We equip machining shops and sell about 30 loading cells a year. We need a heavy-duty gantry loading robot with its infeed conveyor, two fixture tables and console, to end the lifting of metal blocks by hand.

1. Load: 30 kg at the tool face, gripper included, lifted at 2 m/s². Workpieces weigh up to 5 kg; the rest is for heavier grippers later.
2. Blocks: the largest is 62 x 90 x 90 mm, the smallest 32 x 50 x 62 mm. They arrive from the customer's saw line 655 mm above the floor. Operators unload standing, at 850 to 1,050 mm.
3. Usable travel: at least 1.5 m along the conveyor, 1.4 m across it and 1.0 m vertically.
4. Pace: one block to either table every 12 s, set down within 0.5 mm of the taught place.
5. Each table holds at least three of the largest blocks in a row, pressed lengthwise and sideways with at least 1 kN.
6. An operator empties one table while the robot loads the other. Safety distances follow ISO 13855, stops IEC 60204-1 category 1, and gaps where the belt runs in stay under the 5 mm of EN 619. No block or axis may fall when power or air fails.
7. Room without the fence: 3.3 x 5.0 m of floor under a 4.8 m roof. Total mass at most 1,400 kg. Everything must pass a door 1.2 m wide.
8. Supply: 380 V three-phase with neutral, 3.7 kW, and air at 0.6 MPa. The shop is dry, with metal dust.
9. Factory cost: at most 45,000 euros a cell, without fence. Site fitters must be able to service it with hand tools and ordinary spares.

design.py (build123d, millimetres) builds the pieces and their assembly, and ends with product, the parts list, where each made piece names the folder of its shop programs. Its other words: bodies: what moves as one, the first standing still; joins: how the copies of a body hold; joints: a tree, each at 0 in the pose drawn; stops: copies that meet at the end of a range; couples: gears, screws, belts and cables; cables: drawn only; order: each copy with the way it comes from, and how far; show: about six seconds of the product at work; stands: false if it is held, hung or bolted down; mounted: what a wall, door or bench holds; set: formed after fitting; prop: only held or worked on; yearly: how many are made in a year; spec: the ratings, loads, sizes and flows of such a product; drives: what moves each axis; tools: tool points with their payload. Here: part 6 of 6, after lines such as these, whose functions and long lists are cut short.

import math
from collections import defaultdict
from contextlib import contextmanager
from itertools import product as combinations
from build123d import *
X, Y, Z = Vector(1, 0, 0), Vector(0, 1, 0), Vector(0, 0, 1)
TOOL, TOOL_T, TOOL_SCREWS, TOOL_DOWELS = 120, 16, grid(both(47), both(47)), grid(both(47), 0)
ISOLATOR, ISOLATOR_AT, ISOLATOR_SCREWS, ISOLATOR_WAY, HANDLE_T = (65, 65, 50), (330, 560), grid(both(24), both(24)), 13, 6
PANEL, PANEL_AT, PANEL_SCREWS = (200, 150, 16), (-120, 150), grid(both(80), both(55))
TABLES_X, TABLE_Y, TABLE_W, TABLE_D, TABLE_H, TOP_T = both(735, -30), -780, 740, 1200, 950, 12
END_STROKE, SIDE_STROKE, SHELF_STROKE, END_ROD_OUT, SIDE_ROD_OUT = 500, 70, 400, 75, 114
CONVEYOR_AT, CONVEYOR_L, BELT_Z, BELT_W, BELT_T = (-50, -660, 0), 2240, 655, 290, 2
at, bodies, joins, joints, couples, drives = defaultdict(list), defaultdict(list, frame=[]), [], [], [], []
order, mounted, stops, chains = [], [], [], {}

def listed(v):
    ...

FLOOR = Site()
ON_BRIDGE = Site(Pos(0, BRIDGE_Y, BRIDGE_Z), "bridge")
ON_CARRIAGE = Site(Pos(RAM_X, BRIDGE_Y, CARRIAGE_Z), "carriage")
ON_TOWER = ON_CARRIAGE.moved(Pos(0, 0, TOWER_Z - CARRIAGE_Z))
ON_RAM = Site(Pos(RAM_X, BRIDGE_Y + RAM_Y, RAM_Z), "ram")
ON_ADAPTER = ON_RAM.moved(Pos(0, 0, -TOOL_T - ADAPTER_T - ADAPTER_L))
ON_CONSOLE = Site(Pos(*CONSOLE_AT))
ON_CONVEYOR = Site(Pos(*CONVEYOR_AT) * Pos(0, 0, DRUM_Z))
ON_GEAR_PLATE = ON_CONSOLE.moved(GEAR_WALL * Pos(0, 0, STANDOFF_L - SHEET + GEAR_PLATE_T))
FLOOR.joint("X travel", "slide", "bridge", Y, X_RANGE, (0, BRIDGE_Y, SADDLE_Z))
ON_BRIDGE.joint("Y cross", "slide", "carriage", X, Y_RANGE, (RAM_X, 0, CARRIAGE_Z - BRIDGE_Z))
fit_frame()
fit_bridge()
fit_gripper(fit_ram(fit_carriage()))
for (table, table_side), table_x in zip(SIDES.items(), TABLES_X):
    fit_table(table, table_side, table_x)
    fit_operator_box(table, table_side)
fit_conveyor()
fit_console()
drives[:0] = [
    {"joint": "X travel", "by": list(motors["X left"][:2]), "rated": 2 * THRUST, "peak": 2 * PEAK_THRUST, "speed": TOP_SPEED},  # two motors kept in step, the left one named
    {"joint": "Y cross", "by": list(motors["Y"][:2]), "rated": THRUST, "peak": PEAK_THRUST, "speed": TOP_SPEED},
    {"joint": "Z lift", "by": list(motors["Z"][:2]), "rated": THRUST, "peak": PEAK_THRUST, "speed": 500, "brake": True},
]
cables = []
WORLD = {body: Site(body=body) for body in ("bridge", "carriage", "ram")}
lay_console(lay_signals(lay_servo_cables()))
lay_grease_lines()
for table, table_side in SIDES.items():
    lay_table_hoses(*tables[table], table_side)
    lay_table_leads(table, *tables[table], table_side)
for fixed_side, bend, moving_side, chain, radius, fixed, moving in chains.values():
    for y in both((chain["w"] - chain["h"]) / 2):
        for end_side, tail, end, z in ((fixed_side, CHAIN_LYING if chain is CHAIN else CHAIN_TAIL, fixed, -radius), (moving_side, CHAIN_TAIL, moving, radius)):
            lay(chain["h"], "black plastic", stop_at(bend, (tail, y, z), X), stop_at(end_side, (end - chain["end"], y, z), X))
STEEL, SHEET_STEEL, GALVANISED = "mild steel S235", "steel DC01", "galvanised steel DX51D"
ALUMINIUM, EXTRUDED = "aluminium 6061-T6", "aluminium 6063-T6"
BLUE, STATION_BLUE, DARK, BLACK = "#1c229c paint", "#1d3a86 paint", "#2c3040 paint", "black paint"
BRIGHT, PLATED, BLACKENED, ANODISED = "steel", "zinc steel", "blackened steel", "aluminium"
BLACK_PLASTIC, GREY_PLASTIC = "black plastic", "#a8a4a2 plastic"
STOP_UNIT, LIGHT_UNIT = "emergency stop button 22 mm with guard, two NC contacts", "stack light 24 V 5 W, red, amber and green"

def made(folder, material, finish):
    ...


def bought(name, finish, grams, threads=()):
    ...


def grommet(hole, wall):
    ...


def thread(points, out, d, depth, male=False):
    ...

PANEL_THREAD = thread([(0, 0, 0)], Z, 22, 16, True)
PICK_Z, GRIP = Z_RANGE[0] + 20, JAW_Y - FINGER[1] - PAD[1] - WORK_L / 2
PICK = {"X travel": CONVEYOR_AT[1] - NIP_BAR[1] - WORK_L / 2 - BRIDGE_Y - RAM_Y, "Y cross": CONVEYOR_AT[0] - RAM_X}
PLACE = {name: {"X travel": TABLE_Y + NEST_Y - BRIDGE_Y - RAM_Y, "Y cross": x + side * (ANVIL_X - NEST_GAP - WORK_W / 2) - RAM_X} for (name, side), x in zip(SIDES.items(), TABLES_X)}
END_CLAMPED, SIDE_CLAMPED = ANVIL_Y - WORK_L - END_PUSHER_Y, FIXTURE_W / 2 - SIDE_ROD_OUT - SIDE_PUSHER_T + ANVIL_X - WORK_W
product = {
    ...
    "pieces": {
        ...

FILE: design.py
        "Nip bar": made("nip_bar", ALUMINIUM, ANODISED),
        "Sensor plate": made("sensor_plate", ALUMINIUM, ANODISED),
        "Part sensor": bought("laser distance sensor, 24 V, analogue and PNP switching outputs, 25 to 400 mm", BLACK_PLASTIC, 35),
        "Screw M3x30": {"bought": "ISO4762 M3x30"},
        "Workpiece": bought("steel workpiece", "#7d7a68 paint", 3900) | {"prop": True},
        "Copper workpiece": bought("copper workpiece", "copper", 810) | {"prop": True},
        "Small workpiece": bought("small steel workpiece", "#7d7a68 paint", 1050) | {"prop": True},
        "Console shell": made("console_shell", SHEET_STEEL, STATION_BLUE),
        "Console floor": made("console_floor", STEEL, STATION_BLUE),
        "Console near side": made("console_near_side", SHEET_STEEL, STATION_BLUE),
        "Console far side": made("console_far_side", SHEET_STEEL, STATION_BLUE),
        "Console front": made("console_front", SHEET_STEEL, STATION_BLUE),
        "Standoff": {"bought": "STANDOFF M5x12"},
        "Grommet 60x2": grommet(60, 2),
        "Cable gland": bought("cable gland M25 x 1.5 for 11 to 17", GREY_PLASTIC, 16, thread([(0, 0, 0)], Z, 25, 10, True)),
        "Gland nut": bought("lock nut M25 x 1.5", GREY_PLASTIC, 3, thread([(0, 0, 6)], Z, 25, 6)),
        "Isolator": bought("main isolator, four poles, 400 V 25 A, for panel mounting", GREY_PLASTIC, 190, thread(ISOLATOR_SCREWS, -Z, 4, 11)),
        "Isolator handle": bought("lockable handle for the main isolator", "#c0281e plastic", 50),
        "Screw M4x16": {"bought": "ISO4762 M4x16"},
        "Touch panel": bought("touch panel 7 inch, 24 V 8 W", BLACK_PLASTIC, 600, thread(PANEL_SCREWS, -Z, 4, 8)),
        "Screw M4x8": {"bought": "ISO4762 M4x8"},
        "Light base": bought(LIGHT_UNIT, "white plastic", 130, PANEL_THREAD),
        "Green light": bought(LIGHT_UNIT, "#0f5a32 plastic", 25),
        "Amber light": bought(LIGHT_UNIT, "#f0701e plastic", 25),
        "Red light": bought(LIGHT_UNIT, "#c01e28 plastic", 25),
        "Light cap": bought(LIGHT_UNIT, "white plastic", 12),
        "Gear plate": made("gear_plate", STEEL, PLATED),
        "Servo drive": bought("fieldbus servo drive 230 V 750 W, 5.5 A rated, 17 A peak, with STO, SS1, safe cam, dynamic brake and brake output", DARK, 1100),
        "Motion controller": bought("motion controller, fieldbus master, four axes, 32 inputs, 2 analogue, 16 outputs, 24 V 10 W", DARK, 450),
        "Power supply": bought("power supply 230 V to 24 V 10 A", ANODISED, 1000),
        "Safety relay": bought("configurable safety relay, two channels, 20 inputs, eight safe outputs with off-delay, 24 V", "#e8b923 plastic", 350),
        "Circuit protector": bought("electronic fuse, four channels, 24 V 3 A each", GREY_PLASTIC, 160),
        "Motor starter": bought("motor starter 230 V with 1 A overload and short-circuit protection, coil 24 V", GREY_PLASTIC, 450),
        "Braking resistor": bought("braking resistor 50 ohm 200 W with thermal cut-out", ANODISED, 300),
        "Contactor": bought("contactor, three poles 18 A, coil 24 V", GREY_PLASTIC, 400),
        "Line filter": bought("line filter 400 V 16 A, three phases and neutral", PLATED, 800),
        "Main breaker": bought("circuit breaker, four poles, 400 V 16 A", "white plastic", 480),
        "Button screw M5x12": {"bought": "ISO7380 M5x12"},
        "Console door": made("console_door", SHEET_STEEL, STATION_BLUE),
        "Filter fan": bought("filter fan 24 V 10 W, 80 m3/h with its outlet filter, for a 177 mm square hole", GREY_PLASTIC, 1400),
        "Outlet filter": bought("outlet filter for a 177 mm square hole", GREY_PLASTIC, 500),
    },
    "bodies": dict(bodies),
    "joins": joins,
    "joints": joints,
    "stops": stops,
    "couples": couples,
    "drives": drives,
    "tools": [{"on": "Tool plate-1", "at": listed(ON_RAM.point(0, 0, -TOOL_T)), "payload_kg": 30}],
    "cables": cables,
    "order": order,
    "show": [
        {"move": PICK | {"left shelf": SHELF_STROKE, "drum motor": 720}, "seconds": 2},
        {"move": {"Z lift": PICK_Z}, "seconds": 1.3},
        {"move": {"front jaw": GRIP}, "seconds": 0.3},
        {"move": {"Z lift": 0}, "seconds": 1.3},
        {"move": PLACE["left"], "seconds": 1.2},
        {"move": {"Z lift": PICK_Z + TABLE_H - BELT_Z}, "seconds": 0.8},
        {"move": {"front jaw": 0}, "seconds": 0.3},
        {"move": {"Z lift": 200}, "seconds": 1.1},
        {"move": PLACE["right"] | {"left end clamp": END_CLAMPED}, "seconds": 2.2},
        {"move": {"left end clamp": END_CLAMPED - 1, "left side clamp": SIDE_CLAMPED}, "seconds": 0.4},
        {"move": {"left end clamp": END_CLAMPED}, "seconds": 0.2},
    ],
    "stands": False,
    "mounted": mounted,  # by the site's floor anchors
    # The robot's 755 kg is an estimate, as are 2 x 154 kg of tables and 162 kg of conveyor, console and operator boxes.
    "spec": {"grams": 1225000, "volts": 380, "watts": 3700,
             "loads": [{"on": "Tool plate-1", "newtons": 360, "way": [0, 0, -1]}]},  # 30 kg at 2 m/s2
}
